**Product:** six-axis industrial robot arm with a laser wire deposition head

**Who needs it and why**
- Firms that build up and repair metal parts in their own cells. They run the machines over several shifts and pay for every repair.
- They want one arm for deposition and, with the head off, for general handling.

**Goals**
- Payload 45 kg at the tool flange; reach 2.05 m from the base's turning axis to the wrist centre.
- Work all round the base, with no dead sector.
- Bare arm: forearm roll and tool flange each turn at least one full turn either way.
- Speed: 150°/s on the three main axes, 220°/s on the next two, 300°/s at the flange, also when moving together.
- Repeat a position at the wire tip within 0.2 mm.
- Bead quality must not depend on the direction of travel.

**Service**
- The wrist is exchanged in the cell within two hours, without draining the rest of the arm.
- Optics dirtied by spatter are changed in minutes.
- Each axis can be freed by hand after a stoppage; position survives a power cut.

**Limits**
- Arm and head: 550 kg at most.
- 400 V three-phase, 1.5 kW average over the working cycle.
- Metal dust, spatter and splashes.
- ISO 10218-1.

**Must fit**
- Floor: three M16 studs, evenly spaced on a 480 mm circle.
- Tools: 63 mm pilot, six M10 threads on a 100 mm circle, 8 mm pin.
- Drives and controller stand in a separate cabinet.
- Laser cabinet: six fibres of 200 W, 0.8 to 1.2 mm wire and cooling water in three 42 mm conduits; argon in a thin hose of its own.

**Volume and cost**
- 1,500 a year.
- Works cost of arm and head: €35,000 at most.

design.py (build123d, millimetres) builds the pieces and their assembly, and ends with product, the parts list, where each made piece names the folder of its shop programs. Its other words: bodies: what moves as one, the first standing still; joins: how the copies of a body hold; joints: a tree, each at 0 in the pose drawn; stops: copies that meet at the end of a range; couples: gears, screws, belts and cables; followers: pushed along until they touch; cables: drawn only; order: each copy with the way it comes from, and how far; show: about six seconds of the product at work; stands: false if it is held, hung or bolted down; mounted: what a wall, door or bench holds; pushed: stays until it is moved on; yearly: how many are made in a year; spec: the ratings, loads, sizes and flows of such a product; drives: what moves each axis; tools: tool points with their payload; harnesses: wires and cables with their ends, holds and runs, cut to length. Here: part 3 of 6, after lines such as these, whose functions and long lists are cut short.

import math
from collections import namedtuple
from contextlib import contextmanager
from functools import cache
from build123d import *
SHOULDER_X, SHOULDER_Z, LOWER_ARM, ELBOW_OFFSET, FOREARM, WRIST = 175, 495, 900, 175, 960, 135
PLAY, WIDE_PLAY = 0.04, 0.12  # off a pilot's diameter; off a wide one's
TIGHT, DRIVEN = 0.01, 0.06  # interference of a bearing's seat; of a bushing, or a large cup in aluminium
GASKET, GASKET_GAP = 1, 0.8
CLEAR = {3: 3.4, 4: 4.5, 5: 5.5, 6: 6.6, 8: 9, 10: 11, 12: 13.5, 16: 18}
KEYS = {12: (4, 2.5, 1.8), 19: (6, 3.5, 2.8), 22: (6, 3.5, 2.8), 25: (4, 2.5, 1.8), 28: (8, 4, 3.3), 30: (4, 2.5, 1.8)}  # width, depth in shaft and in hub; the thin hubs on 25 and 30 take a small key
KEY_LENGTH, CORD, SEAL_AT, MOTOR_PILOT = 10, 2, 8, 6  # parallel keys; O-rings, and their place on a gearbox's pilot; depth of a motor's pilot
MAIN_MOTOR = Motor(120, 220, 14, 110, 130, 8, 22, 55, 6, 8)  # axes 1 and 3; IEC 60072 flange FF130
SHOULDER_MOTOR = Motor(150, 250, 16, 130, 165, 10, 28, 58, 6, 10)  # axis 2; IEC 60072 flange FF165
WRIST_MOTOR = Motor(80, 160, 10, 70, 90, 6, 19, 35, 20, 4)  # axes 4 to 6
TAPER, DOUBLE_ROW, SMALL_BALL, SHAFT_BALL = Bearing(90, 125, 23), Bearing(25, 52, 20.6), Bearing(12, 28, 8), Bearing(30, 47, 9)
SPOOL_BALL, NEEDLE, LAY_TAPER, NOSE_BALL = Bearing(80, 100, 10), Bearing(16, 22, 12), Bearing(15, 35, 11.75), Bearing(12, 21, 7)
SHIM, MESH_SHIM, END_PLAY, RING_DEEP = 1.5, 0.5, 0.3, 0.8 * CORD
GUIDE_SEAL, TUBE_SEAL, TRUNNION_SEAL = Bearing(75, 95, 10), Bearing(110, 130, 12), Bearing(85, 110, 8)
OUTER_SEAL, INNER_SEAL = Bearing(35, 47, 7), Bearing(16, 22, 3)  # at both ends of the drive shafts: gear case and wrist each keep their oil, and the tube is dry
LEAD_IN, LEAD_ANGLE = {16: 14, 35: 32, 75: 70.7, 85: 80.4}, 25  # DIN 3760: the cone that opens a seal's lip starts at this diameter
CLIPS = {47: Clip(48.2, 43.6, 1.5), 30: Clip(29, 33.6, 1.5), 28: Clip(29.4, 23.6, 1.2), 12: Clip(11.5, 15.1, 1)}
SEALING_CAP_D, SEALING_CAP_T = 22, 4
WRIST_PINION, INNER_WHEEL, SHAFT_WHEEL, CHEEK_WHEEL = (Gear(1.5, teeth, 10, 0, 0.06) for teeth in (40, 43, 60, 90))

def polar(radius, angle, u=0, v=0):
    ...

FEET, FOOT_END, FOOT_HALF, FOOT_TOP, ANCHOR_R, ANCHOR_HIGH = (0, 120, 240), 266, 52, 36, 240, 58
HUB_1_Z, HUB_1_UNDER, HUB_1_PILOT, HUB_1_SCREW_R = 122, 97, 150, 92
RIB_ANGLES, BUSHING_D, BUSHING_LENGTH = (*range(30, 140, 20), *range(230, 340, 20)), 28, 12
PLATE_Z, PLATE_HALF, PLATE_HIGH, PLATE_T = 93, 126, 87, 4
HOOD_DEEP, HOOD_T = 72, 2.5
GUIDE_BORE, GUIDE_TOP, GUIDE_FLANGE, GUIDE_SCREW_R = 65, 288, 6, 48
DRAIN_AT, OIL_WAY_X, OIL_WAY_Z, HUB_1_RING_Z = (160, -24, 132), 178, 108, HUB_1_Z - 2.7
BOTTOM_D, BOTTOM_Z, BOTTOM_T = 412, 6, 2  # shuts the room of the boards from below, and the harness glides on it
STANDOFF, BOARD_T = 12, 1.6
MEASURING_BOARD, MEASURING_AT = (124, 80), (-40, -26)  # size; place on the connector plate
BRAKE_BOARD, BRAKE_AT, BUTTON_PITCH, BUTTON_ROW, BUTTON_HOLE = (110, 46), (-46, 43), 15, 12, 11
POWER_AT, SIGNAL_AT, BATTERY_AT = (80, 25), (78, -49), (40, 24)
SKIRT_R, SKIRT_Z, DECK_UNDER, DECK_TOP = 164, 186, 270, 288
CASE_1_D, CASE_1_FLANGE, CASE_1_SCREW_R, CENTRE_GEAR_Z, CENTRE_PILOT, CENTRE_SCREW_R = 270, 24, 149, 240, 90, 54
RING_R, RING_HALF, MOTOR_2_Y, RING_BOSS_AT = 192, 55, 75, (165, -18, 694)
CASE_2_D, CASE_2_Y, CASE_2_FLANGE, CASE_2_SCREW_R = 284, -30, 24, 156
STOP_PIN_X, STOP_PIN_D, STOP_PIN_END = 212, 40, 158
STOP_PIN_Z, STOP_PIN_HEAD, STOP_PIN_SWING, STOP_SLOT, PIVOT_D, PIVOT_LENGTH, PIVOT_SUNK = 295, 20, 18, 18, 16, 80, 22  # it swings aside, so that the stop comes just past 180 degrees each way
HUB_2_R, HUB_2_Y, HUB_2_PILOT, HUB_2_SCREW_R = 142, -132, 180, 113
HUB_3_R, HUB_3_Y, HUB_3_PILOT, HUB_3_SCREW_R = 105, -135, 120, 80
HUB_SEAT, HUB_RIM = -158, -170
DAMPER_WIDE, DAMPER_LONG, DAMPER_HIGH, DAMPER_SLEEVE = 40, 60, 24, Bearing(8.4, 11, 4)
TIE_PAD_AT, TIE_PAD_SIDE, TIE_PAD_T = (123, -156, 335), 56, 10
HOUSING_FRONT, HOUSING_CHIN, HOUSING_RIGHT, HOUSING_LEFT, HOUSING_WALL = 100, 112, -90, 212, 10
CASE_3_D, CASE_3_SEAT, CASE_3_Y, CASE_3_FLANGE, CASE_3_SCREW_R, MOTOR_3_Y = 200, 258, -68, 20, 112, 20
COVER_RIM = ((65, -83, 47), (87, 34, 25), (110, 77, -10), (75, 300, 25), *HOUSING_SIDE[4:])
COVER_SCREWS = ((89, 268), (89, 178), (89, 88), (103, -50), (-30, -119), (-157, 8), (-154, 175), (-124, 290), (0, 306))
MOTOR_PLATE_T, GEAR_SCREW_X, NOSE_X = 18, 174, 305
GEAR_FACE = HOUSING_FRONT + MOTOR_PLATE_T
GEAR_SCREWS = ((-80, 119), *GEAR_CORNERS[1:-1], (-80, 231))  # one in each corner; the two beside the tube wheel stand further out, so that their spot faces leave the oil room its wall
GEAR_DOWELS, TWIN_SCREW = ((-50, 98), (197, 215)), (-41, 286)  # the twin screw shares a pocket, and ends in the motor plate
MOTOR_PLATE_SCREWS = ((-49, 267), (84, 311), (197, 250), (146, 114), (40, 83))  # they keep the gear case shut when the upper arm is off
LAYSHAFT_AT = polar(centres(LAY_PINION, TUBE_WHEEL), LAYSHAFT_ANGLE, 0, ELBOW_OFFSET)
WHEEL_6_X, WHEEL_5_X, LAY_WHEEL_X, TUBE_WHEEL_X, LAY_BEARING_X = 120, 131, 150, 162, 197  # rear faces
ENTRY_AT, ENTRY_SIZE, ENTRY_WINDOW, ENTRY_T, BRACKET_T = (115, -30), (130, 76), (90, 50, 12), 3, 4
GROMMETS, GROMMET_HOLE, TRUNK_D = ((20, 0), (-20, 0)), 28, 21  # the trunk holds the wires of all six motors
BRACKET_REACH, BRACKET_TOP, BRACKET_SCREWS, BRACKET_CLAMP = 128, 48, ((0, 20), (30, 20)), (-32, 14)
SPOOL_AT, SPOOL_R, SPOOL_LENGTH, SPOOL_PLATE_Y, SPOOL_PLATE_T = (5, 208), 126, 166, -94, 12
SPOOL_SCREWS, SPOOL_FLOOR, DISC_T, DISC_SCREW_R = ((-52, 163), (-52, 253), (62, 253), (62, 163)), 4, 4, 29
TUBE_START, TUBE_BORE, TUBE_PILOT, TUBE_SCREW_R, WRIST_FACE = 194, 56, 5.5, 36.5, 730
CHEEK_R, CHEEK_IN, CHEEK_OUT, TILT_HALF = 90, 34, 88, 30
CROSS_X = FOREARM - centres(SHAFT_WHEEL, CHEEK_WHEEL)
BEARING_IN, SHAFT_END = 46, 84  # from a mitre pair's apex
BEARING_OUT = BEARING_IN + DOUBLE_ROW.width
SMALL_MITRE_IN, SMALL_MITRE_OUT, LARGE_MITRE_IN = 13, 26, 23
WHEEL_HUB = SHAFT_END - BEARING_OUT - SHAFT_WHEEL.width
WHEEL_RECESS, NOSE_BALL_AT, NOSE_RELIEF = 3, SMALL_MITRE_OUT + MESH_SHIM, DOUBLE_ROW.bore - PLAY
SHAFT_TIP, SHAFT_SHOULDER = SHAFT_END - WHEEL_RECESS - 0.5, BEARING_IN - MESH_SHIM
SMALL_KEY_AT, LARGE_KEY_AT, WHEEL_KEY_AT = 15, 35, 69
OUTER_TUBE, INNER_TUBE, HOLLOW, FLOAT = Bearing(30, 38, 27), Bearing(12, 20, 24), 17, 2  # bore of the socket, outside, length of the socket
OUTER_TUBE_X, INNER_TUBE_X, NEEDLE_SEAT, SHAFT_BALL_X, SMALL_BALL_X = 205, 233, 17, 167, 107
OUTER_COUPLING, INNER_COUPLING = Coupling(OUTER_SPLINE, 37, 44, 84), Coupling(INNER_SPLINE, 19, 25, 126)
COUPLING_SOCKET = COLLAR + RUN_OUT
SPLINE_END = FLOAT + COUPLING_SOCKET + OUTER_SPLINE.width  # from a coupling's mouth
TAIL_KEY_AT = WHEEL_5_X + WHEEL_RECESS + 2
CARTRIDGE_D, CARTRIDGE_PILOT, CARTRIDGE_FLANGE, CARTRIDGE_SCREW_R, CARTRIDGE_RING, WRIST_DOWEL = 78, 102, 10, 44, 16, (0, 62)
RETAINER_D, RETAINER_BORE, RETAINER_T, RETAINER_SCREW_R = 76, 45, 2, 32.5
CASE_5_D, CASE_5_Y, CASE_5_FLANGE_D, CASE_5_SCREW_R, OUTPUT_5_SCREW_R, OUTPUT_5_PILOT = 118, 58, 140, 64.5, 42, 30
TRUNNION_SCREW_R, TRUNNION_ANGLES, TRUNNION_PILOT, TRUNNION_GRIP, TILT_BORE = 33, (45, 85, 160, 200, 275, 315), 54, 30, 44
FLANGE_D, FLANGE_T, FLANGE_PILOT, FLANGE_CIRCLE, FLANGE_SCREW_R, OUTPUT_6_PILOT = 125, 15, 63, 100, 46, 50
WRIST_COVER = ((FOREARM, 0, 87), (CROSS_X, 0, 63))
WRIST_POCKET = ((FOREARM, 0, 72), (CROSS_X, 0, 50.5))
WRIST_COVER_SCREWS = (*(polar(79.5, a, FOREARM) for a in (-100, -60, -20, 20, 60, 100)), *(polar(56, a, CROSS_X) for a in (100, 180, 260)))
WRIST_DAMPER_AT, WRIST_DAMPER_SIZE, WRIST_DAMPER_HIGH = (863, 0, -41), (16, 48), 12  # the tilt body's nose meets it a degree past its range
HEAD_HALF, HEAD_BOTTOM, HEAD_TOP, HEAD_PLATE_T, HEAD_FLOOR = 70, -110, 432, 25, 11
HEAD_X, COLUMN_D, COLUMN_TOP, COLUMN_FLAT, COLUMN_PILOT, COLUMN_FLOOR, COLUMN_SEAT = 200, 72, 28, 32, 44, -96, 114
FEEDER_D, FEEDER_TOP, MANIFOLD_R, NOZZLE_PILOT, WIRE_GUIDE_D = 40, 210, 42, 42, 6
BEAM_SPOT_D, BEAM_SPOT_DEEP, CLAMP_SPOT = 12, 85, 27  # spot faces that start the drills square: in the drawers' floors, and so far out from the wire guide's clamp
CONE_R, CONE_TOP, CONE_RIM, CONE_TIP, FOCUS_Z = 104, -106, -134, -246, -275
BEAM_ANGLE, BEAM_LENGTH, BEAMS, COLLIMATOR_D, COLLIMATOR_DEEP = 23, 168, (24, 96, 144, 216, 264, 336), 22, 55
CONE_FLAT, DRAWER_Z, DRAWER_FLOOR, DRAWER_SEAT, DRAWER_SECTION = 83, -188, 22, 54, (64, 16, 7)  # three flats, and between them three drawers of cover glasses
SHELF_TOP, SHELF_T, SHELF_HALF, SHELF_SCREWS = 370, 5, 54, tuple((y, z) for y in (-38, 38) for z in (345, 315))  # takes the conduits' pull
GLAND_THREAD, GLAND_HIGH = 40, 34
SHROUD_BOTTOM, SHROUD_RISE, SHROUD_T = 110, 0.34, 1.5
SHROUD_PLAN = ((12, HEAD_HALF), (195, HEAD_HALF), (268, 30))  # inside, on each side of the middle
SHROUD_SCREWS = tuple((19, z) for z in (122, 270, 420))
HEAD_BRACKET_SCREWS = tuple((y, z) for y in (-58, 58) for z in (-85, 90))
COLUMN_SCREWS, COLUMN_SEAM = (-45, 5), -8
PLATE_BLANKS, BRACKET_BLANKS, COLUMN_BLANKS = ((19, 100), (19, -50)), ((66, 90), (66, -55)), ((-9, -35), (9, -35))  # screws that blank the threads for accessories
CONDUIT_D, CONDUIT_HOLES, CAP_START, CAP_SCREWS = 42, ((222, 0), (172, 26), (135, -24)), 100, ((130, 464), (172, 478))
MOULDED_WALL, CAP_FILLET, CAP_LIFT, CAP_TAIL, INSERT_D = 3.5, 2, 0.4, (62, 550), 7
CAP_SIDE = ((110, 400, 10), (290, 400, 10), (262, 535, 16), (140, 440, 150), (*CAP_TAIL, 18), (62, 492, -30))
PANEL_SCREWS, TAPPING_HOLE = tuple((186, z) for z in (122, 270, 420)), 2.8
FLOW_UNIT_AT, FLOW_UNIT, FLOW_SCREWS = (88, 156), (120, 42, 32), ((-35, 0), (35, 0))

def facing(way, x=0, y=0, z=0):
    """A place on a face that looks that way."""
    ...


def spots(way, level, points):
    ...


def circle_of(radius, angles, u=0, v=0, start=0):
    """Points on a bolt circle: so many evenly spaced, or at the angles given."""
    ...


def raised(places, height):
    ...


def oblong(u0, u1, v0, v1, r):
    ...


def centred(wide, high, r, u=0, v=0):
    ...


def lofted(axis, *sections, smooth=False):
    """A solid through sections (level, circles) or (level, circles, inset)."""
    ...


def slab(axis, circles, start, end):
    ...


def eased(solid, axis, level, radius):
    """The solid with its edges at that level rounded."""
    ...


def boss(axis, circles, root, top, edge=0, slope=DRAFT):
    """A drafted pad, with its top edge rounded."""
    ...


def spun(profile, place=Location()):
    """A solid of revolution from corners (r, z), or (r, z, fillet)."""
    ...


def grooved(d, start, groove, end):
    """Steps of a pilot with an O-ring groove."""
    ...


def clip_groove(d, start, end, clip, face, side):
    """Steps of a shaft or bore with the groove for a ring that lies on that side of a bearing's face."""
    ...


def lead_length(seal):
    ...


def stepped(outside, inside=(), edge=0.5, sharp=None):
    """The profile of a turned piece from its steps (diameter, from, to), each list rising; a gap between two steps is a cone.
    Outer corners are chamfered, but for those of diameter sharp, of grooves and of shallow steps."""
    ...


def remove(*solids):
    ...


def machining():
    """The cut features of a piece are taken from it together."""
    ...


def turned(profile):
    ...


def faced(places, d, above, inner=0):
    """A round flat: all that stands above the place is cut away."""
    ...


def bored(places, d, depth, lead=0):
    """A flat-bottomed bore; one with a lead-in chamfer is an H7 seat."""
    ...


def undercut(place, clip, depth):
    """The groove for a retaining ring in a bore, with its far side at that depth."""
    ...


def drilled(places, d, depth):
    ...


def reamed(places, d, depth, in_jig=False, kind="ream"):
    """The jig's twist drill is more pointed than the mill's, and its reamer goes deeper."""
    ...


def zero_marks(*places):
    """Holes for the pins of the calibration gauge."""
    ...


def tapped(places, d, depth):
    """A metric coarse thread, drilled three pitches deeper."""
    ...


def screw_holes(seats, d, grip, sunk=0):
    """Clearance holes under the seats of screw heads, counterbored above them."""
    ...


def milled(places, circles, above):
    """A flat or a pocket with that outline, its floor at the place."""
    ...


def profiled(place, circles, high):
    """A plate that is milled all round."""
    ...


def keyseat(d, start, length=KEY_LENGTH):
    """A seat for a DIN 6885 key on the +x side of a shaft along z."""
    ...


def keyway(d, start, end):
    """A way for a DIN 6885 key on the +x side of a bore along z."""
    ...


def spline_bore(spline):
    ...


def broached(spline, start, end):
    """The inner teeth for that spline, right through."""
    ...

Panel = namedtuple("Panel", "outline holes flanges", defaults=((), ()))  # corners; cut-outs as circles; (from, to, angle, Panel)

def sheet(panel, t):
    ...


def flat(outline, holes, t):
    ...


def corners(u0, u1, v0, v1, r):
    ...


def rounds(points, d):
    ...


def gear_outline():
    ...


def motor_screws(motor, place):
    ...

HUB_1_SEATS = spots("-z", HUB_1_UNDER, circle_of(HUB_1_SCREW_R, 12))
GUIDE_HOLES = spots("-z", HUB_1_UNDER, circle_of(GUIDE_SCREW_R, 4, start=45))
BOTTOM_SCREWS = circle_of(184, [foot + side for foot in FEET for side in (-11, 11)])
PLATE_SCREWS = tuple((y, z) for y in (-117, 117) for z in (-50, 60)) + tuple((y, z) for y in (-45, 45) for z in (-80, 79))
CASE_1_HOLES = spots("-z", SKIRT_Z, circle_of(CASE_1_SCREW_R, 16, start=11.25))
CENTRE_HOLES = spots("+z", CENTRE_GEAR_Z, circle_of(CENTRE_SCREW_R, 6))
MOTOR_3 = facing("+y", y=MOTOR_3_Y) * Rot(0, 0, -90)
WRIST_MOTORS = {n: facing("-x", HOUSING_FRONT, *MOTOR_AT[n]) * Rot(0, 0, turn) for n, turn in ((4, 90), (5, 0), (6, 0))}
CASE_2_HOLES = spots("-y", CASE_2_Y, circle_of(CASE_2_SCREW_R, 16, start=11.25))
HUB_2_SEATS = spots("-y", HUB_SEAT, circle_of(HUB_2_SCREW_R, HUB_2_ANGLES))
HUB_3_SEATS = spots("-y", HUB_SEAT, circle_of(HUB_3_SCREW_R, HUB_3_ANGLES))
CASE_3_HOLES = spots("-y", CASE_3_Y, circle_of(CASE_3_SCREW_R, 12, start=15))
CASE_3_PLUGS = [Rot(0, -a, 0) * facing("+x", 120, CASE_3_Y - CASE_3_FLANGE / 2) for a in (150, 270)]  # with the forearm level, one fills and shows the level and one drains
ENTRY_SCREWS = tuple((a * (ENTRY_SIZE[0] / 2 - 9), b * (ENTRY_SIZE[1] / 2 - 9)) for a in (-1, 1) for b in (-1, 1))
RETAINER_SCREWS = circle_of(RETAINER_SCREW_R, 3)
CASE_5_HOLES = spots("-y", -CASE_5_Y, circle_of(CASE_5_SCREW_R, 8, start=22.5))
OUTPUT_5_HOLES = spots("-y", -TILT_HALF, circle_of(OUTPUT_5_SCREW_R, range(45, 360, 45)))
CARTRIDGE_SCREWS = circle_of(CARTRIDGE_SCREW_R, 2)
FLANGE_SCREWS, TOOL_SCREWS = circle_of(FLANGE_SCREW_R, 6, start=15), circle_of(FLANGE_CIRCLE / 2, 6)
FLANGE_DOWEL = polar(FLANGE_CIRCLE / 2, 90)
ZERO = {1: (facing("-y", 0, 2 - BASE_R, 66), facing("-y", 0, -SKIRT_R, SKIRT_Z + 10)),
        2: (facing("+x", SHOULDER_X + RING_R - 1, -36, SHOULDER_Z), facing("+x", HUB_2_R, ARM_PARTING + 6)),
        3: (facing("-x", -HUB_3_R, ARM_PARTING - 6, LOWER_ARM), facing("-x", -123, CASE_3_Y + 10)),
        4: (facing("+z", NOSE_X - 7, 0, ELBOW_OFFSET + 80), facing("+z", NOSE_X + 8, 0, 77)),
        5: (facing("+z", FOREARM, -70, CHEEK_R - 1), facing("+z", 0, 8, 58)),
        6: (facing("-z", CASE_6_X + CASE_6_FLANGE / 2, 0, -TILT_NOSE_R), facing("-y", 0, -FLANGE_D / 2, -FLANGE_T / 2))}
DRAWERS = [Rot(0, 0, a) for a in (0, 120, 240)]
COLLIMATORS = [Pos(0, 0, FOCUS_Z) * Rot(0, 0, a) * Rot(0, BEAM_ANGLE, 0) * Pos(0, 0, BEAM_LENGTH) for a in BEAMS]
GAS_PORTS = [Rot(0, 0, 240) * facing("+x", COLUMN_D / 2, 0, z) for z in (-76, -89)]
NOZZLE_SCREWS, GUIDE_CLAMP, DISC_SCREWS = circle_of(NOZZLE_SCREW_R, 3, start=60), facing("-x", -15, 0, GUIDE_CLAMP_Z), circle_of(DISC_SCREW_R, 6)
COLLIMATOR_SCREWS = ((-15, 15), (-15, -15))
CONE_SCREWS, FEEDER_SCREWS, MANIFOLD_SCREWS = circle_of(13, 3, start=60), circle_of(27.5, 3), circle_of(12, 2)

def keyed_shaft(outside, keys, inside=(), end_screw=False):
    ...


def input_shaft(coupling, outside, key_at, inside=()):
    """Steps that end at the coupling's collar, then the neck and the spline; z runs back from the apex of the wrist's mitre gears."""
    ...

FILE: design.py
def make_outer_input_shaft():
    """Its nose only guides the mitre gear, which is pressed on behind the bearing in it."""
    floor, end, cone = NOSE_BALL_AT + NOSE_BALL.width, OUTER_COUPLING.mouth + SPLINE_END, BEARING_OUT + 1
    return input_shaft(OUTER_COUPLING, [(NOSE_RELIEF, NOSE_BALL_AT, floor + 0.5), (DOUBLE_ROW.bore + TIGHT, floor + 1, BEARING_OUT), (LEAD_IN[OUTER_SEAL.bore], BEARING_OUT, cone),
                                        (OUTER_SEAL.bore, cone + lead_length(OUTER_SEAL), OUTER_COUPLING.mouth + FLOAT)],
                       (DOUBLE_ROW.bore, LARGE_KEY_AT), [(NOSE_BALL.outside - TIGHT, NOSE_BALL_AT, floor), (HOLLOW, floor, end - NEEDLE_SEAT), (NEEDLE.outside - 2 * TIGHT, end - NEEDLE_SEAT, end)])


def needle_journal(start, mouth, end):
    """Steps of an inner shaft: it passes the lip freely as far as the cone of its h5 journal, on which the needles and the seal in the outer shaft's mouth run."""
    journal = mouth - NEEDLE_SEAT - 2
    return [(LEAD_IN[INNER_SEAL.bore], start, journal - lead_length(INNER_SEAL)), (NEEDLE.bore, journal, end)]


def make_inner_input_shaft():
    shoulder = NOSE_BALL_AT + NOSE_BALL.width
    return input_shaft(INNER_COUPLING, [(NOSE_BALL.bore + TIGHT, SMALL_MITRE_IN, shoulder), *needle_journal(shoulder, OUTER_COUPLING.mouth + SPLINE_END, INNER_COUPLING.mouth + FLOAT)], (NOSE_BALL.bore, SMALL_KEY_AT))


def make_outer_tail_shaft():
    """z runs forward from axis 3."""
    start, shoulder, ring, end = WHEEL_5_X + WHEEL_RECESS, WHEEL_5_X + SHAFT_WHEEL.width + WHEEL_HUB, SHAFT_BALL_X + SHAFT_BALL.width, OUTER_TUBE_X + OUTER_TUBE.width
    return keyed_shaft([(DOUBLE_ROW.bore + 3 * TIGHT, start, shoulder), (28, shoulder, TUBE_WHEEL_X), *clip_groove(SHAFT_BALL.bore + TIGHT, TUBE_WHEEL_X, ring, CLIPS[SHAFT_BALL.bore], SHAFT_BALL_X, -1),
                        (LEAD_IN[OUTER_SEAL.bore], ring, ring + 4), (OUTER_SEAL.bore, ring + 4 + lead_length(OUTER_SEAL), OUTER_TUBE_X), (OUTER_TUBE.bore + 4 * TIGHT, OUTER_TUBE_X, end)],
                       [(DOUBLE_ROW.bore, TAIL_KEY_AT)], [(HOLLOW, start, end - NEEDLE_SEAT), (NEEDLE.outside - 2 * TIGHT, end - NEEDLE_SEAT, end)])


def make_inner_tail_shaft():
    shoulder = WHEEL_6_X + INNER_WHEEL.width + 2
    return keyed_shaft([*clip_groove(SMALL_BALL.bore + TIGHT, SMALL_BALL_X - 3, shoulder, CLIPS[SMALL_BALL.bore], SMALL_BALL_X, -1), *needle_journal(shoulder, OUTER_TUBE_X + OUTER_TUBE.width, INNER_TUBE_X),
                        (INNER_TUBE.bore + 3 * TIGHT, INNER_TUBE_X, INNER_TUBE_X + INNER_TUBE.width)], [(SMALL_BALL.bore, WHEEL_6_X + 1)])


def drive_shaft(size, start, coupling):
    """Pressed onto its tail shaft and into its coupling; stiff enough to whirl only above 8,000 rpm."""
    end, floor = CROSS_X - coupling.mouth - SPLINE_END - FLOAT, start + size.width + 1
    seat = end - COUPLING_SOCKET - 1
    with BuildPart() as part:
        turned(stepped([(size.outside, start, seat), (coupling.bore + 4 * TIGHT, seat, end)], [(size.bore, start, floor), (size.bore - 1, floor, end)]))
    return part.part


def make_outer_drive_shaft():
    return drive_shaft(OUTER_TUBE, OUTER_TUBE_X, OUTER_COUPLING)


def make_inner_drive_shaft():
    return drive_shaft(INNER_TUBE, INNER_TUBE_X, INNER_COUPLING)


def spline_coupling(coupling):
    """Hardened, alike at both ends, and packed with molybdenum grease before the wrist goes on."""
    far = SPLINE_END + FLOAT
    end, mouth = far + COUPLING_SOCKET, coupling.bore + 1.2
    with BuildPart() as part, machining():
        turned(stepped([(coupling.outside, 0, end)], [(mouth, 0), (coupling.bore, 1.5, COUPLING_SOCKET), (spline_bore(coupling.spline), COUPLING_SOCKET, far), (coupling.bore, far, end - 1.5), (mouth, end)]))
        broached(coupling.spline, 0, end)
    return part.part


def make_outer_coupling():
    return spline_coupling(OUTER_COUPLING)


def make_inner_coupling():
    return spline_coupling(INNER_COUPLING)


# ================================================================ turned pieces
def make_input_cartridge():
    """Carries the outer input shaft's bearing and seal, and centres the wrist on the tube; z runs back from the apex"""
    face = CROSS_X - WRIST_FACE
    end, pilot = face + CARTRIDGE_FLANGE, CARTRIDGE_PILOT - WIDE_PLAY
    with BuildPart() as part, machining():
        turned(stepped([*grooved(CARTRIDGE_D - PLAY, BEARING_IN, face - CARTRIDGE_RING, face), (pilot, face, end)],
                       [(DOUBLE_ROW.outside, BEARING_IN, BEARING_OUT), (RETAINER_BORE, BEARING_OUT, BEARING_OUT + 6), (OUTER_SEAL.outside, BEARING_OUT + 6, BEARING_OUT + 14), (66, BEARING_OUT + 14, end)], edge=0.4))
        tapped(spots("-z", BEARING_IN, RETAINER_SCREWS), 4, 11)
        screw_holes(spots("+z", face + 5, CARTRIDGE_SCREWS), 4, 4.2, 5)
    return part.part


def make_trunnion():
    """The tilt body's left journal; z from the wrist centre. Its seal track passes freely through the bearing"""
    nose, seat = LEAD_IN[TRUNNION_SEAL.bore], BEARING_OUT - TAPER.width
    with BuildPart() as part, machining():
        turned(stepped([(TRUNNION_PILOT - PLAY, TILT_HALF - 4, TILT_HALF), (nose, TILT_HALF), (TRUNNION_SEAL.bore, TILT_HALF + lead_length(TRUNNION_SEAL), seat),
                        (TAPER.bore + TIGHT, seat, BEARING_OUT + SHIM), (TAPER.bore + 10, BEARING_OUT + SHIM, BEARING_OUT + SHIM + 3)],
                       [(RETAINER_BORE, TILT_HALF - 4, BEARING_IN), (DOUBLE_ROW.outside, BEARING_IN, BEARING_OUT), (82, BEARING_OUT, BEARING_OUT + SHIM + 3)], sharp=nose))
        screw_holes(spots("+z", TILT_HALF + TRUNNION_GRIP, circle_of(TRUNNION_SCREW_R, TRUNNION_ANGLES)), 6, TRUNNION_GRIP, 7)
        tapped(spots("+z", BEARING_OUT, RETAINER_SCREWS), 4, 11)
    return part.part


def make_tool_flange():
    with BuildPart() as part, machining():
        turned(stepped([(FLANGE_D, -FLANGE_T, 0)], [(OUTPUT_6_PILOT, -FLANGE_T, -6), (FLANGE_PILOT, -6, 0)], edge=1))
        screw_holes(spots("+z", -7, FLANGE_SCREWS), 6, FLANGE_T - 7, 7)
        tapped(spots("+z", 0, TOOL_SCREWS), 10, FLANGE_T + 3)
        reamed(facing("+z", *FLANGE_DOWEL), 8, 11)
        zero_marks(ZERO[6][1])
    return part.part


def make_centring_ring():
    with BuildPart() as part:
        turned(stepped([(FLANGE_PILOT - PLAY, -6, 3.9)], [(50, -6, 3.9)]))
    return part.part


def make_cable_guide():
    """The inner wall of axis 1's oil bath; hardened and ground where the lip seal runs."""
    under, nose = HUB_1_UNDER - GUIDE_FLANGE, LEAD_IN[GUIDE_SEAL.bore]
    with BuildPart() as part, machining():
        turned(stepped([(110, under, HUB_1_UNDER), (GUIDE_SEAL.bore - PLAY, HUB_1_UNDER, GUIDE_TOP - lead_length(GUIDE_SEAL)), (nose, GUIDE_TOP)], [(GUIDE_BORE, under, GUIDE_TOP)], edge=1.4, sharp=nose))
        screw_holes(raised(GUIDE_HOLES, GUIDE_FLANGE), 5, GUIDE_FLANGE)
    return part.part


def make_guide_bushing():
    with BuildPart() as part:
        turned(stepped([(BUSHING_D + DRIVEN, -BUSHING_LENGTH, 0)], [(16.5, -BUSHING_LENGTH, 0)]))
    return part.part


def make_stop_pin():
    with BuildPart() as part, machining():
        turned(stepped([(STOP_PIN_D, -STOP_PIN_HEAD, STOP_PIN_Z - STOP_PIN_END)], edge=1))
        drilled(facing("+x", STOP_PIN_D / 2), PIVOT_D + 0.2, STOP_PIN_D)
    return part.part


CONE_FLANK = ((29, CONE_TIP), (70, -196, 260), (CONE_R, CONE_RIM - 8))

def make_optics_cone():
    slots = [turn * facing("+x", DRAWER_FLOOR, 0, DRAWER_Z) for turn in DRAWERS]
    with BuildPart() as part, machining():
        turned([(NOZZLE_PILOT / 2, CONE_TIP), *CONE_FLANK, (CONE_R, CONE_RIM), (COLUMN_D / 2 + 2, CONE_TOP), (COLUMN_PILOT / 2, CONE_TOP),
                (COLUMN_PILOT / 2, CONE_TOP - 4), (0, CONE_TOP - 4), (0, CONE_TIP + 4), (NOZZLE_PILOT / 2, CONE_TIP + 4)])
        drilled(facing("+z", z=CONE_TOP - 4), 12, 108)
        reamed(facing("-z", z=CONE_TIP + 4), WIRE_GUIDE_D, 26)
        drilled(spots("-z", CONE_TIP + 4, circle_of(5.8, 4, start=45)), 3, 28)  # gas ways into the nozzle
        tapped(spots("-z", CONE_TIP, NOZZLE_SCREWS), 3, 8)
        faced(GUIDE_CLAMP * Pos(0, 0, CLAMP_SPOT), 7, 7)
        drilled(GUIDE_CLAMP * Pos(0, 0, CLAMP_SPOT), CLEAR[4], CLAMP_SPOT)
        tapped(GUIDE_CLAMP, 4, 14.5)
        tapped(spots("+z", CONE_TOP - 4, CONE_SCREWS), 5, 13)
        milled(COLLIMATORS, centred(46, 46, 7), 6)
        bored(COLLIMATORS, COLLIMATOR_D, COLLIMATOR_DEEP, 0.5)
        bored(raised(COLLIMATORS, -COLLIMATOR_DEEP), BEAM_SPOT_D, BEAM_SPOT_DEEP - COLLIMATOR_DEEP)
        drilled(COLLIMATORS, 10.2, 135)  # beam paths
        tapped([place * Pos(*p) for place in COLLIMATORS for p in COLLIMATOR_SCREWS], 4, 10)
        milled([turn * facing("-x", -CONE_FLAT, 0, CONE_RIM - 14) for turn in DRAWERS], centred(136, 66, 11), CONE_R - CONE_FLAT + 1)
        milled(slots, centred(*DRAWER_SECTION), 59)
        tapped(slots, 4, 10)
    return part.part


def make_gas_nozzle():
    pilot = (NOZZLE_PILOT - WIDE_PLAY) / 2
    with BuildPart() as part, machining():
        turned([(10, CONE_TIP - 22), (13, CONE_TIP - 22), (29, CONE_TIP - 3), (29, CONE_TIP), (pilot, CONE_TIP), (pilot, CONE_TIP + 3.3), (pilot - 0.5, CONE_TIP + 3.8), (19, CONE_TIP + 3.8), (19, CONE_TIP - 4)])
        screw_holes(spots("-z", CONE_TIP - 4, NOZZLE_SCREWS), 3, 3.5, 10)
    return part.part


def make_feeder_column():
    with BuildPart() as part, machining():
        turned(stepped([(COLUMN_PILOT - PLAY, CONE_TOP - 4, CONE_TOP + 0.5), (COLUMN_D, CONE_TOP + 0.5, COLUMN_SEAM), (COLUMN_D - 1, COLUMN_SEAM, COLUMN_SEAM + 2), (COLUMN_D, COLUMN_SEAM + 2, COLUMN_TOP)],
                       [(12, CONE_TOP - 4, COLUMN_FLOOR), (FEEDER_D, COLUMN_FLOOR, COLUMN_TOP)], sharp=12))
        drilled(spots("-z", CONE_TOP - 4, CONE_SCREWS), CLEAR[5], COLUMN_FLOOR - CONE_TOP + 5)
        tapped(spots("+z", COLUMN_TOP, FEEDER_SCREWS), 4, 10)
        milled(facing("-x", -COLUMN_FLAT, 0, sum(COLUMN_SCREWS) / 2), centred(60, 90, 7), 6)
        tapped(spots("-x", -COLUMN_FLAT, [(0, z) for z in COLUMN_SCREWS]), 8, 15)
        tapped(GAS_PORTS, 6, (COLUMN_D - FEEDER_D) / 2 + 3)
        faced(spots("+y", COLUMN_FLAT + 1, COLUMN_BLANKS), 9, 4)
        tapped(spots("+y", COLUMN_FLAT + 1, COLUMN_BLANKS), 4, 8)
    return part.part


# ================================================================ milled pieces
def make_motor_plate():
    seat, layshaft = spots("+x", GEAR_FACE, ((0, ELBOW_OFFSET), LAYSHAFT_AT))
    with BuildPart() as part, machining():
        profiled(facing("+x", HOUSING_FRONT), gear_outline(), MOTOR_PLATE_T)
        bored(list(WRIST_MOTORS.values()), WRIST_MOTOR.pilot + WIDE_PLAY, MOTOR_PILOT + 1, 1)
        bored(list(WRIST_MOTORS.values()), WRIST_MOTOR.pilot - 4, MOTOR_PLATE_T + 0.5)
        tapped([hole for place in WRIST_MOTORS.values() for hole in motor_screws(WRIST_MOTOR, place)], WRIST_MOTOR.screw, 12)
        bored(seat, SMALL_BALL.outside - 2 * TIGHT, GEAR_FACE - SMALL_BALL_X, 0.5)
        undercut(seat, CLIPS[SMALL_BALL.outside], GEAR_FACE - SMALL_BALL_X - SMALL_BALL.width)
        bored(facing("-x", HOUSING_FRONT, 0, ELBOW_OFFSET), SEALING_CAP_D, SMALL_BALL_X - HOUSING_FRONT + 1, 0.5)
        bored(layshaft, LAY_TAPER.outside - 3 * TIGHT, LAY_TAPER.width, 0.5)
        bored(layshaft, 26, LAY_TAPER.width + 1)
        tapped(facing("+x", GEAR_FACE, *TWIN_SCREW), 8, MOTOR_PLATE_T + 3)
        screw_holes(spots("-x", HOUSING_FRONT + 7, MOTOR_PLATE_SCREWS), 6, MOTOR_PLATE_T - 7, 7)
        screw_holes(spots("+x", GEAR_FACE, GEAR_SCREWS), 8, MOTOR_PLATE_T - 0.5)
        reamed(spots("-x", HOUSING_FRONT, GEAR_DOWELS), 8, MOTOR_PLATE_T + 0.5)
    return part.part


def make_head_plate():
    with BuildPart() as part, machining():
        profiled(facing("+x"), oblong(-HEAD_HALF, HEAD_HALF, HEAD_BOTTOM, HEAD_TOP, 6), HEAD_PLATE_T)
        milled(facing("+x", HEAD_FLOOR), oblong(-56, 56, 115, HEAD_TOP - 10, 12), HEAD_PLATE_T - HEAD_FLOOR)
        bored(facing("-x"), FLANGE_PILOT, 4, 0.5)
        reamed(facing("-x", 0, *FLANGE_DOWEL), 8, 11)
        screw_holes(spots("+x", HEAD_FLOOR, TOOL_SCREWS), 10, HEAD_FLOOR - 0.5, HEAD_PLATE_T - HEAD_FLOOR)
        screw_holes(spots("-x", 7, HEAD_BRACKET_SCREWS), 6, HEAD_PLATE_T - 7, 7)
        tapped(spots("-y", -HEAD_HALF, SHROUD_SCREWS + PLATE_BLANKS) + spots("+y", HEAD_HALF, SHROUD_SCREWS + PLATE_BLANKS), 4, 10)
        tapped(spots("-x", 0, SHELF_SCREWS), 6, HEAD_FLOOR + 2)
    return part.part


def make_spool_plate():
    face = SPOOL_PLATE_Y - SPOOL_PLATE_T
    seat = facing("-y", SPOOL_AT[0], face, SPOOL_AT[1])
    with BuildPart() as part, machining():
        profiled(facing("-y", y=SPOOL_PLATE_Y), centred(164, 114, 12, *SPOOL_AT), SPOOL_PLATE_T)
        bored(seat, SPOOL_BALL.outside + PLAY, SPOOL_BALL.width, 0.5)
        bored(seat, SPOOL_BALL.outside - 8, SPOOL_PLATE_T + 0.5)
        screw_holes(spots("-y", SPOOL_PLATE_Y - 4, SPOOL_SCREWS), 8, 4, SPOOL_PLATE_T - 4)
    return part.part


# ================================================================ sheet pieces
def board_holes(size, at=(0, 0)):
    return tuple((at[0] + a * (size[0] / 2 - 5), at[1] + b * (size[1] / 2 - 5)) for a in (-1, 1) for b in (-1, 1))


BUTTONS = tuple((BUTTON_PITCH * (k - 2.5), BUTTON_ROW) for k in range(6))
POWER_SCREWS, SIGNAL_SCREWS, BATTERY_SCREWS = tuple((a * 16, b * 51.5) for a in (-1, 1) for b in (-1, 1)), circle_of(17, 4, start=45), ((0, -33), (0, 33))


def shifted(points, at):
    return tuple((u + at[0], v + at[1]) for u, v in points)


def make_bottom_plate():
    with BuildPart() as part:
        flat(((0, 0, BOTTOM_D / 2),), rounds(BOTTOM_SCREWS, CLEAR[5]), BOTTOM_T)
    return part.part


def make_connector_plate():
    holes = (*rounds(PLATE_SCREWS, CLEAR[6]), *rounds(shifted(BUTTONS, BRAKE_AT), BUTTON_HOLE), *rounds([SIGNAL_AT], 21), centred(35, 82, 3, *POWER_AT))
    with BuildPart() as part, machining():
        sheet(Panel(corners(-PLATE_HALF, PLATE_HALF, -PLATE_HIGH, PLATE_HIGH, 6), holes), PLATE_T)
        reamed(spots("+z", PLATE_T, board_holes(MEASURING_BOARD, MEASURING_AT) + board_holes(BRAKE_BOARD, BRAKE_AT)), 4.2, PLATE_T + 1)
        tapped(spots("+z", PLATE_T, shifted(POWER_SCREWS, POWER_AT)), 4, PLATE_T + 1.5)  # size 16B bulkhead housing, 32 x 103
        tapped(spots("+z", PLATE_T, shifted(SIGNAL_SCREWS, SIGNAL_AT) + shifted(BATTERY_SCREWS, BATTERY_AT)), 3, PLATE_T + 1.5)
    return part.part


def make_connector_gasket():
    with BuildPart() as part:
        sheet(Panel(corners(-PLATE_HALF, PLATE_HALF, -PLATE_HIGH, PLATE_HIGH, 6), (*rounds(PLATE_SCREWS, CLEAR[6]), centred(216, 142, 10))), GASKET)
    return part.part


def make_connector_hood():
    """Its roof, seen from below; the tabs lie on the connector plate at x = 0."""
    t, half, deep, drop = HOOD_T, PLATE_HALF + 2, HOOD_DEEP, 150
    roof = PLATE_HIGH + 2 - 2 * t
    screws = [(roof - z, half - y) for y, z in PLATE_SCREWS[2:4]]
    tab = ((0, 0), (drop - 10, 0), (drop - 10, 20, 4), (0, 20, 4))
    left = Panel(((0, 0), (deep, 0), (deep - 14, 26, 10), (deep - 14, drop, 8), (0, drop)), (), (((0, 10), (0, drop), 90, Panel(tab, rounds([(u - 10, v) for u, v in screws], 7))),))
    right = Panel(((0, 0), (deep, 0), (deep, drop), (14, drop, 8), (14, 26, 10)), (), (((deep, drop), (deep, 10), 90, Panel(tab, rounds([(drop - u, v) for u, v in screws], 7))),))
    near, far = 2 * t, 2 * t + deep
    with BuildPart() as part:
        sheet(Panel(((near, -half), (far, -half), (far, half), (near, half)), (), (((near, half), (far, half), 90, left), ((far, -half), (near, -half), 90, right))), t)
    return part.part


def make_entry_plate():
    wide, high = (size / 2 for size in ENTRY_SIZE)
    with BuildPart() as part:
        sheet(Panel(corners(-wide, wide, -high, high, 8), (*rounds(ENTRY_SCREWS, CLEAR[6]), *rounds(GROMMETS, GROMMET_HOLE))), ENTRY_T)
    return part.part


def make_entry_gasket():
    with BuildPart() as part:
        flat(centred(*ENTRY_SIZE, 8), (centred(*ENTRY_WINDOW), *rounds(ENTRY_SCREWS, CLEAR[6])), GASKET)
    return part.part


def make_spool_disc():
    """Holds the spool in its bearing"""
    with BuildPart() as part, machining():
        flat(((0, 0, SPOOL_BALL.bore / 2 + 3),), rounds([(0, 0)], 36), DISC_T)
        tapped(spots("+z", DISC_T, DISC_SCREWS), 4, DISC_T + 1.5)
    return part.part


def make_cable_bracket():
    """Its top, seen from below, with x from the arm housing's face and y to the robot's right."""
    t, (near, far), (left, right) = BRACKET_T, (2 * BRACKET_T, BRACKET_REACH - 2 * BRACKET_T), (-44, 14)
    screws = [(-y, BRACKET_TOP - 2 * t - z) for y, z in BRACKET_SCREWS]
    foot = Panel(((0, 0), (right - left, 0), (right - left, 34, 5), (0, 34, 5)), rounds([(y - left, v) for y, v in screws], CLEAR[6]))
    clamp = (right + BRACKET_CLAMP[0], BRACKET_TOP - 2 * t - BRACKET_CLAMP[1])
    front = Panel(((0, 0), (right - left, 0), (right - left, 72, 5), (-56, 72, 5), (-56, 5, 5), (0, 5, 2)), (*rounds([(right - y, v) for y, v in screws], 10), *rounds([clamp], CLEAR[8])))
    with BuildPart() as part:
        sheet(Panel(((near, left), (far, left), (far, right), (near, right)), (), (((near, left), (near, right), 90, foot), ((far, right), (far, left), 90, front))), t)
    return part.part


def make_conduit_shelf():
    """Seen from below, with x from the head plate's floor"""
    t, half = SHELF_T, SHELF_HALF
    foot = Panel(((0, 0), (2 * half, 0), (2 * half, 58, 5), (0, 58, 5)), rounds([(y + half, SHELF_TOP - 2 * t - z) for y, z in SHELF_SCREWS], CLEAR[6]))
    outline = ((2 * t, -half), (190, -half, 10), (244, -22, 10), (244, 22, 10), (190, half, 10), (2 * t, half))
    with BuildPart() as part:
        sheet(Panel(outline, rounds([(x - HEAD_FLOOR, -y) for x, y in CONDUIT_HOLES], GLAND_THREAD + 0.5), (((2 * t, -half), (2 * t, half), 90, foot),)), t)
    return part.part


def make_bearing_retainer():
    with BuildPart() as part:
        flat(((0, 0, RETAINER_D / 2),), (*rounds([(0, 0)], RETAINER_BORE), *rounds(RETAINER_SCREWS, CLEAR[4])), RETAINER_T)
    return part.part


def make_wrist_gasket():
    with BuildPart() as part:
        flat(WRIST_COVER, (WRIST_POCKET, *rounds(WRIST_COVER_SCREWS, CLEAR[4])), GASKET)
    return part.part


def make_cover_gasket():
    with BuildPart() as part:
        flat(COVER_RIM, (tuple((x, z, r - 22) for x, z, r in COVER_RIM), *rounds(COVER_SCREWS, CLEAR[6])), GASKET)
    return part.part


def shroud_top(x):
    return HEAD_TOP + SHROUD_RISE * (x - SHROUD_PLAN[0][0])


def make_head_cover():
    """Its narrow front, seen from inside; x is up. The left side is a panel of its own on a tab"""
    (x0, y0), (x1, _), (x2, y2) = SHROUD_PLAN
    rake = math.degrees(math.atan2(y0 - y2, x2 - x1))
    set_front, set_side = (SHROUD_T * math.tan(math.radians(a / 2)) for a in (90 - rake, rake))
    slant, side = math.dist((x1, y0), (x2, y2)) - set_front - set_side, x1 - x0 - set_side
    short, tab_root = slant - SHROUD_T / math.sin(math.radians(rake)), x1 + SHROUD_T / math.tan(math.radians(rake)) - set_side
    h0, h1, h2 = (shroud_top(x) - SHROUD_BOTTOM for x in (x0, x1, x2))
    screws = [(h1 - z + SHROUD_BOTTOM, x1 - set_side - x) for x, z in SHROUD_SCREWS + CAP_SCREWS + shifted(FLOW_SCREWS, FLOW_UNIT_AT) + PANEL_SCREWS[:1]]
    tab = Panel(((0, 0), (h1 - 48, 0), (h1 - 48, 20, 3), (0, 20, 3)), rounds([(z - SHROUD_BOTTOM, tab_root - x) for x, z in PANEL_SCREWS], TAPPING_HOLE))
    right_side = Panel(((0, 0), (h1, 0), (h1, side, 3), (h1 - h0, side, 3)), rounds(screws[:-1], CLEAR[4]) + rounds(screws[-1:], TAPPING_HOLE))
    left = Panel(((0, 0), (h2, 0), (h1, short), (0, short)), (), (((0, short), (h1 - 48, short), rake, tab),))
    right = Panel(((0, 0), (h2, 0), (h2, slant), (h2 - h1, slant)), (), (((h2 - h1, slant), (h2, slant), rake, right_side),))
    half = y2 - set_front
    with BuildPart() as part:
        sheet(Panel(((0, -half), (h2, -half), (h2, half), (0, half)), (), (((0, half), (h2, half), 90 - rake, left), ((h2, -half), (0, -half), 90 - rake, right))), SHROUD_T)
    return part.part


def make_head_panel():
    (x0, _), (x1, _), _ = SHROUD_PLAN
    outline = ((x0, SHROUD_BOTTOM, 3), (x1, SHROUD_BOTTOM, 1), (x1, shroud_top(x1), 1), (x0, shroud_top(x0), 3))
    with BuildPart() as part:
        sheet(Panel(outline, rounds(SHROUD_SCREWS + CAP_SCREWS + PANEL_SCREWS, CLEAR[4])), SHROUD_T)
    return part.part


# ================================================================ moulded pieces
def make_damper():
    """90 Shore A. Its screw only keeps it in place, and leaves it 15.6 of stroke; an overrun of axis 3 with 370 J takes 14."""
    r, seat = DAMPER_SLEEVE.outside / 2, DAMPER_SLEEVE.width
    with BuildPart() as part:
        add(boss("z", centred(DAMPER_WIDE, DAMPER_LONG - 2, 7), 0, DAMPER_HIGH, 2, 0.07))
        remove(spun([(0, 0), (r - 0.3, 0), (r - 0.1, seat), (7.2, seat), (7.5, DAMPER_HIGH), (0, DAMPER_HIGH)]))
    return part.part


def make_wrist_damper():
    with BuildPart() as part:
        add(boss("z", centred(*WRIST_DAMPER_SIZE, 6), 0, WRIST_DAMPER_HIGH, 2))
    return part.part


def make_tie_pad():
    with BuildPart() as part:
        with BuildSketch():
            RectangleRounded(TIE_PAD_SIDE, TIE_PAD_SIDE, 8)
        extrude(amount=TIE_PAD_T)
        fillet(part.edges().group_by(Axis.Z)[-1], 2)
        Hole(CLEAR[6] / 2)
    return part.part


def make_conduit_spool():
    """A roller for the conduits, which the cell adds."""
    r, end, hub = SPOOL_BALL.bore / 2, SPOOL_LENGTH, SPOOL_BALL.width
    with BuildPart() as part:
        add(spun([(0, -hub), (r - 0.02, -hub, 1), (r + 0.16, 0), (r + 2, 0), (r + 4, end - 27, 72), (SPOOL_R, end - MOULDED_WALL), (SPOOL_R - 0.1, end, 1.5),
                  (r + 0.6, end - 24, 75), (r - 1.5, 6), (r - 3.7, 2), (r - 4, SPOOL_FLOOR - hub, 2), (0, SPOOL_FLOOR - hub)]))
        remove(*(boss("z", ((*p, 2.4),), SPOOL_FLOOR - hub, -hub) for p in DISC_SCREWS))
    return part.part


@cache
def cap_moulding():
    (_, y0), (x1, _), (x2, y2) = SHROUD_PLAN
    plan = ((0, 12 - y0, 12), (x1 - 3.5, 12 - y0, 12), (x2 - 12, 7.5 - y2, 12), (x2 - 12, y2 - 7.5, 12), (x1 - 3.5, y0 - 12, 12), (0, y0 - 12, 12))

    def sloping(start, low, high):
        return Solid.extrude(Face(Wire.make_polygon([(x, -100, shroud_top(x) + z) for x, z in ((start, low), (300, low), (300, high), (start, high))])), (0, 200, 0))

    def walled(low, high):
        return lofted("z", (400, plan, low), (600, plan, high))

    def on_floor(edge):
        return edge.center().X > CAP_START + 1 and all(abs(p.Z - shroud_top(p.X) - CAP_LIFT - MOULDED_WALL) < 1e-3 for p in edge.positions((0, 1)))

    with BuildPart() as part:
        add((walled(-3, -1) & sloping(0, CAP_LIFT, 200)) - (walled(3.5, 1.5) - sloping(CAP_START, 0, CAP_LIFT + MOULDED_WALL)))
        fillet(part.edges().filter_by(on_floor), CAP_FILLET)
        add((walled(2, -2.2) - walled(4, 6)) & sloping(0, -40, 1) & boss("z", oblong(CAP_START + 12, x1 - 8, -100, 100, 5), 520, 400))
        add(slab("y", CAP_SIDE, -100, 100), mode=Mode.INTERSECT)
        remove(*(slab("z", ((x, y, CONDUIT_D / 2 + 1),), 400, 600) for x, y in CONDUIT_HOLES))
    return part.part


def make_conduit_cap():
    with BuildPart() as part, machining():
        add(cap_moulding())
        for looks, y in (("-y", -HEAD_HALF - 3), ("+y", HEAD_HALF + 3)):
            drilled(spots(looks, y, CAP_SCREWS), INSERT_D - 0.2, 10)
            drilled(spots(looks, y, ((95, 568), (160, 572), (120, 502))), 6, 10)
    return part.part


# ================================================================ boards
def bare_board(size):
    with BuildPart() as part:
        with BuildSketch():
            Rectangle(*size)
            with Locations(*board_holes(size)):
                Circle(1.6, mode=Mode.SUBTRACT)
        extrude(amount=BOARD_T)
    return part.part


def make_measurement_board():
    return bare_board(MEASURING_BOARD)


def make_brake_release_board():
    return bare_board(BRAKE_BOARD)


# ================================================================ bought parts
def revolved(profile):
    with BuildPart() as part:
        add(spun(profile))
    return part.part


def tube(outside, bore, start, end):
    return revolved(stepped([(outside, start, end)], [(bore, start, end)], edge=0))


def make_screw(standard, d, length):
    """ISO 4762 cap screws, ISO 7380 button heads, and plugs with a hexagon socket."""
    head, high, key = {"ISO4762": ({3: 5.5, 4: 7, 5: 8.5, 6: 10, 8: 13, 10: 16, 12: 18}.get(d), d, {3: 2.5, 4: 3, 5: 4, 6: 5, 8: 6, 10: 8, 12: 10}.get(d)),
                       "ISO7380": ({4: 7.6, 5: 9.5, 6: 10.5, 8: 14}.get(d), 0.55 * d, {4: 2.5, 5: 3, 6: 4, 8: 5}.get(d)), "TAPPING": (2 * d, 0.7 * d, 2), "DIN908": (17, 3, 6)}[standard]
    crown = [(head / 2, 0.15 * high), (0.42 * head, 0.6 * high), (0.27 * head, high)] if standard == "ISO7380" else [(head / 2, 0.9 * high), (head / 2 - 0.1 * high, high)]
    with BuildPart() as part:
        add(spun([(0, -length), (d / 2 - 0.5, -length), (d / 2, 0.5 - length), (d / 2, 0), (head / 2, 0), *crown, (0, high)]))
        with BuildSketch(Plane.XY.offset(high)):
            RegularPolygon(key / 2, 6, major_radius=False)
        extrude(amount=-0.55 * high, mode=Mode.SUBTRACT)
    return part.part


def make_anchor_stud():
    """As far as it stands out of the floor."""
    return revolved(stepped([(16, -ANCHOR_HIGH, 0)], edge=0.6))


def make_set_screw(d, length):
    with BuildPart() as part:
        add(spun([(0, -length), (d / 2 - 0.5, -length), (d / 2, 0.5 - length), (d / 2, 0), (0, 0)]))
        with BuildSketch():
            RegularPolygon(d / 4, 6, major_radius=False)
        extrude(amount=-0.4 * length, mode=Mode.SUBTRACT)
    return part.part


def make_nut(d, flats, high, collar=0):
    with BuildPart() as part:
        with BuildSketch():
            RegularPolygon(flats / 2, 6, major_radius=False)
            Circle(d / 2, mode=Mode.SUBTRACT)
        extrude(amount=high)
        if collar:
            add(spun([(d / 2, high), (0.47 * flats, high), (0.4 * flats, high + collar), (d / 2, high + collar)]))
    return part.part


def make_dowel(d, length):
    return revolved(stepped([(d, 0, length)], edge=d / 10))


def make_key(wide, length):
    with BuildPart() as part:
        add(slab("x", ((0, wide / 2, wide / 2), (0, length - wide / 2, wide / 2)), 0, wide))
    return part.part


def make_o_ring(bore):
    with BuildPart() as part:
        Torus((bore + CORD) / 2, CORD / 2)
    return part.part


def make_clip(clip):
    with BuildPart() as part:
        with BuildSketch():
            Circle(max(clip.groove, clip.rim) / 2)
            Circle(min(clip.groove, clip.rim) / 2, mode=Mode.SUBTRACT)
            Rectangle(clip.groove, clip.groove / 8, align=(Align.MAX, Align.CENTER), mode=Mode.SUBTRACT)
        extrude(amount=clip.thick)
    return part.part


def make_sealing_cap():
    return revolved(stepped([(SEALING_CAP_D, 0, SEALING_CAP_T)], [(0, 0, 1.5), (SEALING_CAP_D - 4, 1.5, SEALING_CAP_T)]))


def race(bearing, gap=0):
    """Where the rings part; the rolling elements count with the inner one, and run in a groove of the outer."""
    d, third = bearing.bore + 0.32 * (bearing.outside - bearing.bore) + 2 * gap, bearing.width / 3
    if bearing == SMALL_BALL:
        return [(d, 0, bearing.width)]
    return [(d, 0, third - gap), (d + 0.3 * (bearing.outside - bearing.bore), third - gap, 2 * third + gap), (d, 2 * third + gap, bearing.width)]


def make_inner_ring(bearing):
    return revolved(stepped(race(bearing), [(bearing.bore, 0, bearing.width)], edge=0))


def make_outer_ring(bearing):
    return revolved(stepped([(bearing.outside, 0, bearing.width)], race(bearing, 0.02), edge=0))


def make_lip_seal(seal):
    lip, rim, wide = seal.bore / 2, seal.outside / 2, seal.width
    return revolved([(rim, 0), (rim, wide), (lip + 2, wide), (lip, 0.45 * wide), (lip, 0.3 * wide), (lip + 2, 1), (lip + 3.5, 1), (lip + 4, wide - 2), (rim - 2, wide - 2), (rim - 2, 0)])


def motor_sockets(motor):
    """Diameter and mouth of the power socket and of the resolver socket."""
    out, z = motor.square / 2 + (4 if motor is WRIST_MOTOR else 14), motor.length - 24
    return ((20, (out, -11, z)), (15, (out, 12, z))) if motor is WRIST_MOTOR else ((26, (out, -16, z)), (14, (out, 18, z)))


def motor_inside(motor):
    """Bore of the housing, and where the winding, the brake and the resolver end."""
    return 0.76 * motor.square, 0.6 * motor.length, 0.78 * motor.length, motor.length - 14


def make_motor_housing(motor):
    """Flange face at z = 0, shaft toward -z, sockets on +x."""
    bore, winding, brake, resolver = motor_inside(motor)
    half, notch = motor.square / 2, motor.circle / 2 * math.sqrt(0.5) - motor.screw - 1
    with BuildPart() as part:
        add(eased(slab("z", centred(motor.square, motor.square, 0.14 * motor.square), 0, motor.length), "z", motor.length, 4))
        add(spun(stepped(grooved(motor.pilot - PLAY, -MOTOR_PILOT, -3, 0), edge=0)))
        add([slab("x", ((y, z, d / 2),), half - 1, x) for d, (x, y, z) in motor_sockets(motor)])
        relief = slab("z", ((notch - 3, notch + 15, 5), (notch + 15, notch - 3, 5), (2 * half, notch - 3, 5), (notch - 3, 2 * half, 5)), motor.flange, motor.length)
        relief += slab("z", ((*polar(motor.circle / 2, 45), motor.screw + 1),), motor.flange, motor.length)
        panel = slab("x", oblong(-0.4 * half, 0.4 * half, motor.flange + 14, brake - 22, 4), half - 1.5, half)
        seam = Solid.make_box(1.5, motor.square, 1.5, Plane((half - 1.5, -half, brake - 8)))
        remove(*(Rot(0, 0, 90 * k) * cut for k in range(4) for cut in (relief, panel, seam)), *(slab("z", ((*p, CLEAR[motor.screw] / 2),), 0, motor.flange) for p in circle_of(motor.circle / 2, 4, start=45)),
               spun(stepped([(motor.shaft + 6.06, -MOTOR_PILOT, 18), (bore, 18, resolver), (12.06, resolver, motor.length - 4)], edge=0)))
    return part.part


def make_motor_stator(motor):
    bore, winding, _, _ = motor_inside(motor)
    return tube(bore, 0.6 * bore + 1.5, 18, winding)


def make_motor_brake(motor):
    bore, winding, brake, _ = motor_inside(motor)
    return tube(bore, motor.shaft + 6.2, winding + 4, brake)


def make_motor_resolver(motor):
    _, _, _, resolver = motor_inside(motor)
    return tube(52, 12.5, resolver - 17, resolver)


def make_motor_rotor(motor):
    bore, winding, brake, _ = motor_inside(motor)
    wide, _, deep = KEYS[motor.shaft]
    with BuildPart() as part, machining():
        add(spun(stepped([(motor.shaft + TIGHT, -motor.reach, -motor.shoulder), (motor.shaft + 6, -motor.shoulder, 18.1), (0.6 * bore, 18.1, winding - 6), (motor.shaft + 6, winding - 6, brake), (12, brake, motor.length - 4.1)])))
        add(slab("x", ((0, 3 + wide / 2 - motor.reach, wide / 2), (0, -20.5 - wide / 2, wide / 2)), 0, motor.shaft / 2 + deep - 0.3))
        tapped(facing("-z", z=-motor.reach), motor.end_screw, 2 * motor.end_screw + 4)
    return part.part


def make_gearbox_1_hub():
    with BuildPart() as part, machining():
        add(spun(stepped([*grooved(HUB_1_PILOT - WIDE_PLAY, HUB_1_Z - 5, HUB_1_RING_Z, HUB_1_Z), (220, HUB_1_Z, 226)], [(80, HUB_1_Z - 5, 150), (130.06, 150, 200), (104.06, 200, 226)])))
        tapped(raised(HUB_1_SEATS, HUB_1_UNDER - HUB_1_Z), 12, 24)
    return part.part


def make_gearbox_1_case():
    under = SKIRT_Z - CASE_1_FLANGE
    with BuildPart() as part, machining():
        add(spun(stepped([(CASE_1_D, HUB_1_Z + 6, under), (2 * SKIRT_R, under, SKIRT_Z), *grooved(CASE_1_D - WIDE_PLAY, SKIRT_Z, SKIRT_Z + SEAL_AT, 222)], [(220.06, HUB_1_Z + 6, 222)], edge=1)))
        screw_holes(raised(CASE_1_HOLES, CASE_1_FLANGE), 10, CASE_1_FLANGE)
    return part.part


def make_gearbox_1_input():
    with BuildPart() as part, machining():
        add(spun(stepped([(130, 150.1, 199.9), (104, 199.9, 226.1), (124, 226.1, CENTRE_GEAR_Z), (CENTRE_PILOT - PLAY, CENTRE_GEAR_Z, CENTRE_GEAR_Z + 6)], [(80, 150.1, CENTRE_GEAR_Z + 6)])))
        tapped(CENTRE_HOLES, 6, 12)
    return part.part


def make_gearbox_2_case():
    outer = CASE_2_Y - CASE_2_FLANGE
    with BuildPart() as part, machining():
        add(spun(stepped([(CASE_2_D, -108, outer), (338, outer, CASE_2_Y), *grooved(CASE_2_D - WIDE_PLAY, CASE_2_Y, CASE_2_Y + SEAL_AT, 15)], [(250.06, -108, 15)], edge=1), facing("+y")))
        screw_holes(raised(CASE_2_HOLES, CASE_2_FLANGE), 12, CASE_2_FLANGE)
        drilled(spots("-y", outer, circle_of(CASE_2_SCREW_R, (-22.5, 110, 225))), 10, CASE_2_FLANGE - 6)  # for the puller
    return part.part


def gearbox_output(face, pilot, flange_d, flange_end, d, end, bore, bore_start, seats):
    with BuildPart() as part, machining():
        add(spun(stepped([(pilot - WIDE_PLAY, face - 5, face), (flange_d, face, flange_end), (d, flange_end, end)], [(0, face - 5, bore_start), (bore + 0.06, bore_start, end)], edge=1), facing("+y")))
        tapped(raised(seats, HUB_SEAT - face), 12, 25)
    return part.part


def gearbox_input(motor, motor_y, d, start):
    """The input gear's sleeve; the motor's keyed shaft slides into it."""
    floor, end = motor_y - motor.reach, motor_y - MOTOR_PILOT - 2
    with BuildPart() as part, machining():
        add(spun(stepped([(d, start - motor_y + 0.1, end - motor_y)], [(0, start - motor_y + 0.1, floor - motor_y), (motor.shaft + PLAY, floor - motor_y, end - motor_y)])))
        keyway(motor.shaft, floor - motor_y, end - motor_y)
    return part.part


def make_gearbox_2_output():
    return gearbox_output(HUB_2_Y, HUB_2_PILOT, 2 * HUB_2_R - 1, -110, 250, 15, 50, -60, HUB_2_SEATS)


def make_gearbox_2_input():
    return gearbox_input(SHOULDER_MOTOR, MOTOR_2_Y, 50, -60)


def make_gearbox_3_case():
    """With its motor flange."""
    outer, seat = CASE_3_Y - CASE_3_FLANGE, MOTOR_3_Y - MOTOR_PILOT - 1
    with BuildPart() as part, machining():
        add(spun(stepped([(CASE_3_D, -118, outer), (248, outer, CASE_3_Y), *grooved(CASE_3_D - WIDE_PLAY, CASE_3_Y, CASE_3_Y + SEAL_AT, -28), (152, -28, MOTOR_3_Y)],
                         [(180.06, -118, -40), (96, -40, seat), (MAIN_MOTOR.pilot, seat, MOTOR_3_Y)], edge=1), facing("+y")))
        screw_holes(raised(CASE_3_HOLES, CASE_3_FLANGE), 10, CASE_3_FLANGE)
        tapped(motor_screws(MAIN_MOTOR, MOTOR_3), MAIN_MOTOR.screw, 19)
        faced(CASE_3_PLUGS, 18, 5)
        tapped(CASE_3_PLUGS, 12, 12)
        drilled(CASE_3_PLUGS, 9, 32)  # oil ways: to the pin ring, along it, and in to the input gear's room
        drilled([plug * facing("+x", 45, 0, -28) for plug in CASE_3_PLUGS], 8, 45)
        drilled([plug * Pos(41, 0, -27) for plug in CASE_3_PLUGS], 9, 48)
    return part.part

def make_gearbox_3_output():
    return gearbox_output(HUB_3_Y, HUB_3_PILOT, 2 * HUB_3_R - 4, -120, 180, -40.1, 40, -95, HUB_3_SEATS)


def make_gearbox_3_input():
    return gearbox_input(MAIN_MOTOR, MOTOR_3_Y, 40, -95)


def make_gearbox_5_case():
    with BuildPart() as part, machining():
        add(spun(stepped([*grooved(CASE_5_D - PLAY, CHEEK_IN + 1, CASE_5_Y - SEAL_AT, CASE_5_Y), (CASE_5_FLANGE_D, CASE_5_Y, CASE_5_Y + 8)], [(104.06, CHEEK_IN + 1, CASE_5_Y + 8)]), facing("-y")))
        screw_holes(raised(CASE_5_HOLES, 8), 5, 8)
    return part.part


def make_gearbox_5_output():
    with BuildPart() as part, machining():
        add(spun(stepped([(OUTPUT_5_PILOT - PLAY, TILT_HALF - 2.5, TILT_HALF), (104, TILT_HALF, CASE_5_Y + 8)], [(0, TILT_HALF - 2.5, 36), (45.06, 36, 56), (33.06, 56, CASE_5_Y + 8)]), facing("-y")))
        screw_holes(raised(OUTPUT_5_HOLES, 27), 8, 27, 9)
    return part.part


def make_gearbox_5_input():
    with BuildPart() as part, machining():
        add(spun(stepped([(45, 36.1, 55.9), (33, 55.9, BEARING_OUT), (DOUBLE_ROW.bore + TIGHT, BEARING_OUT, SHAFT_TIP)])))
        keyseat(DOUBLE_ROW.bore, WHEEL_KEY_AT)
        tapped(facing("+z", z=SHAFT_TIP), 6, 12)
    return part.part
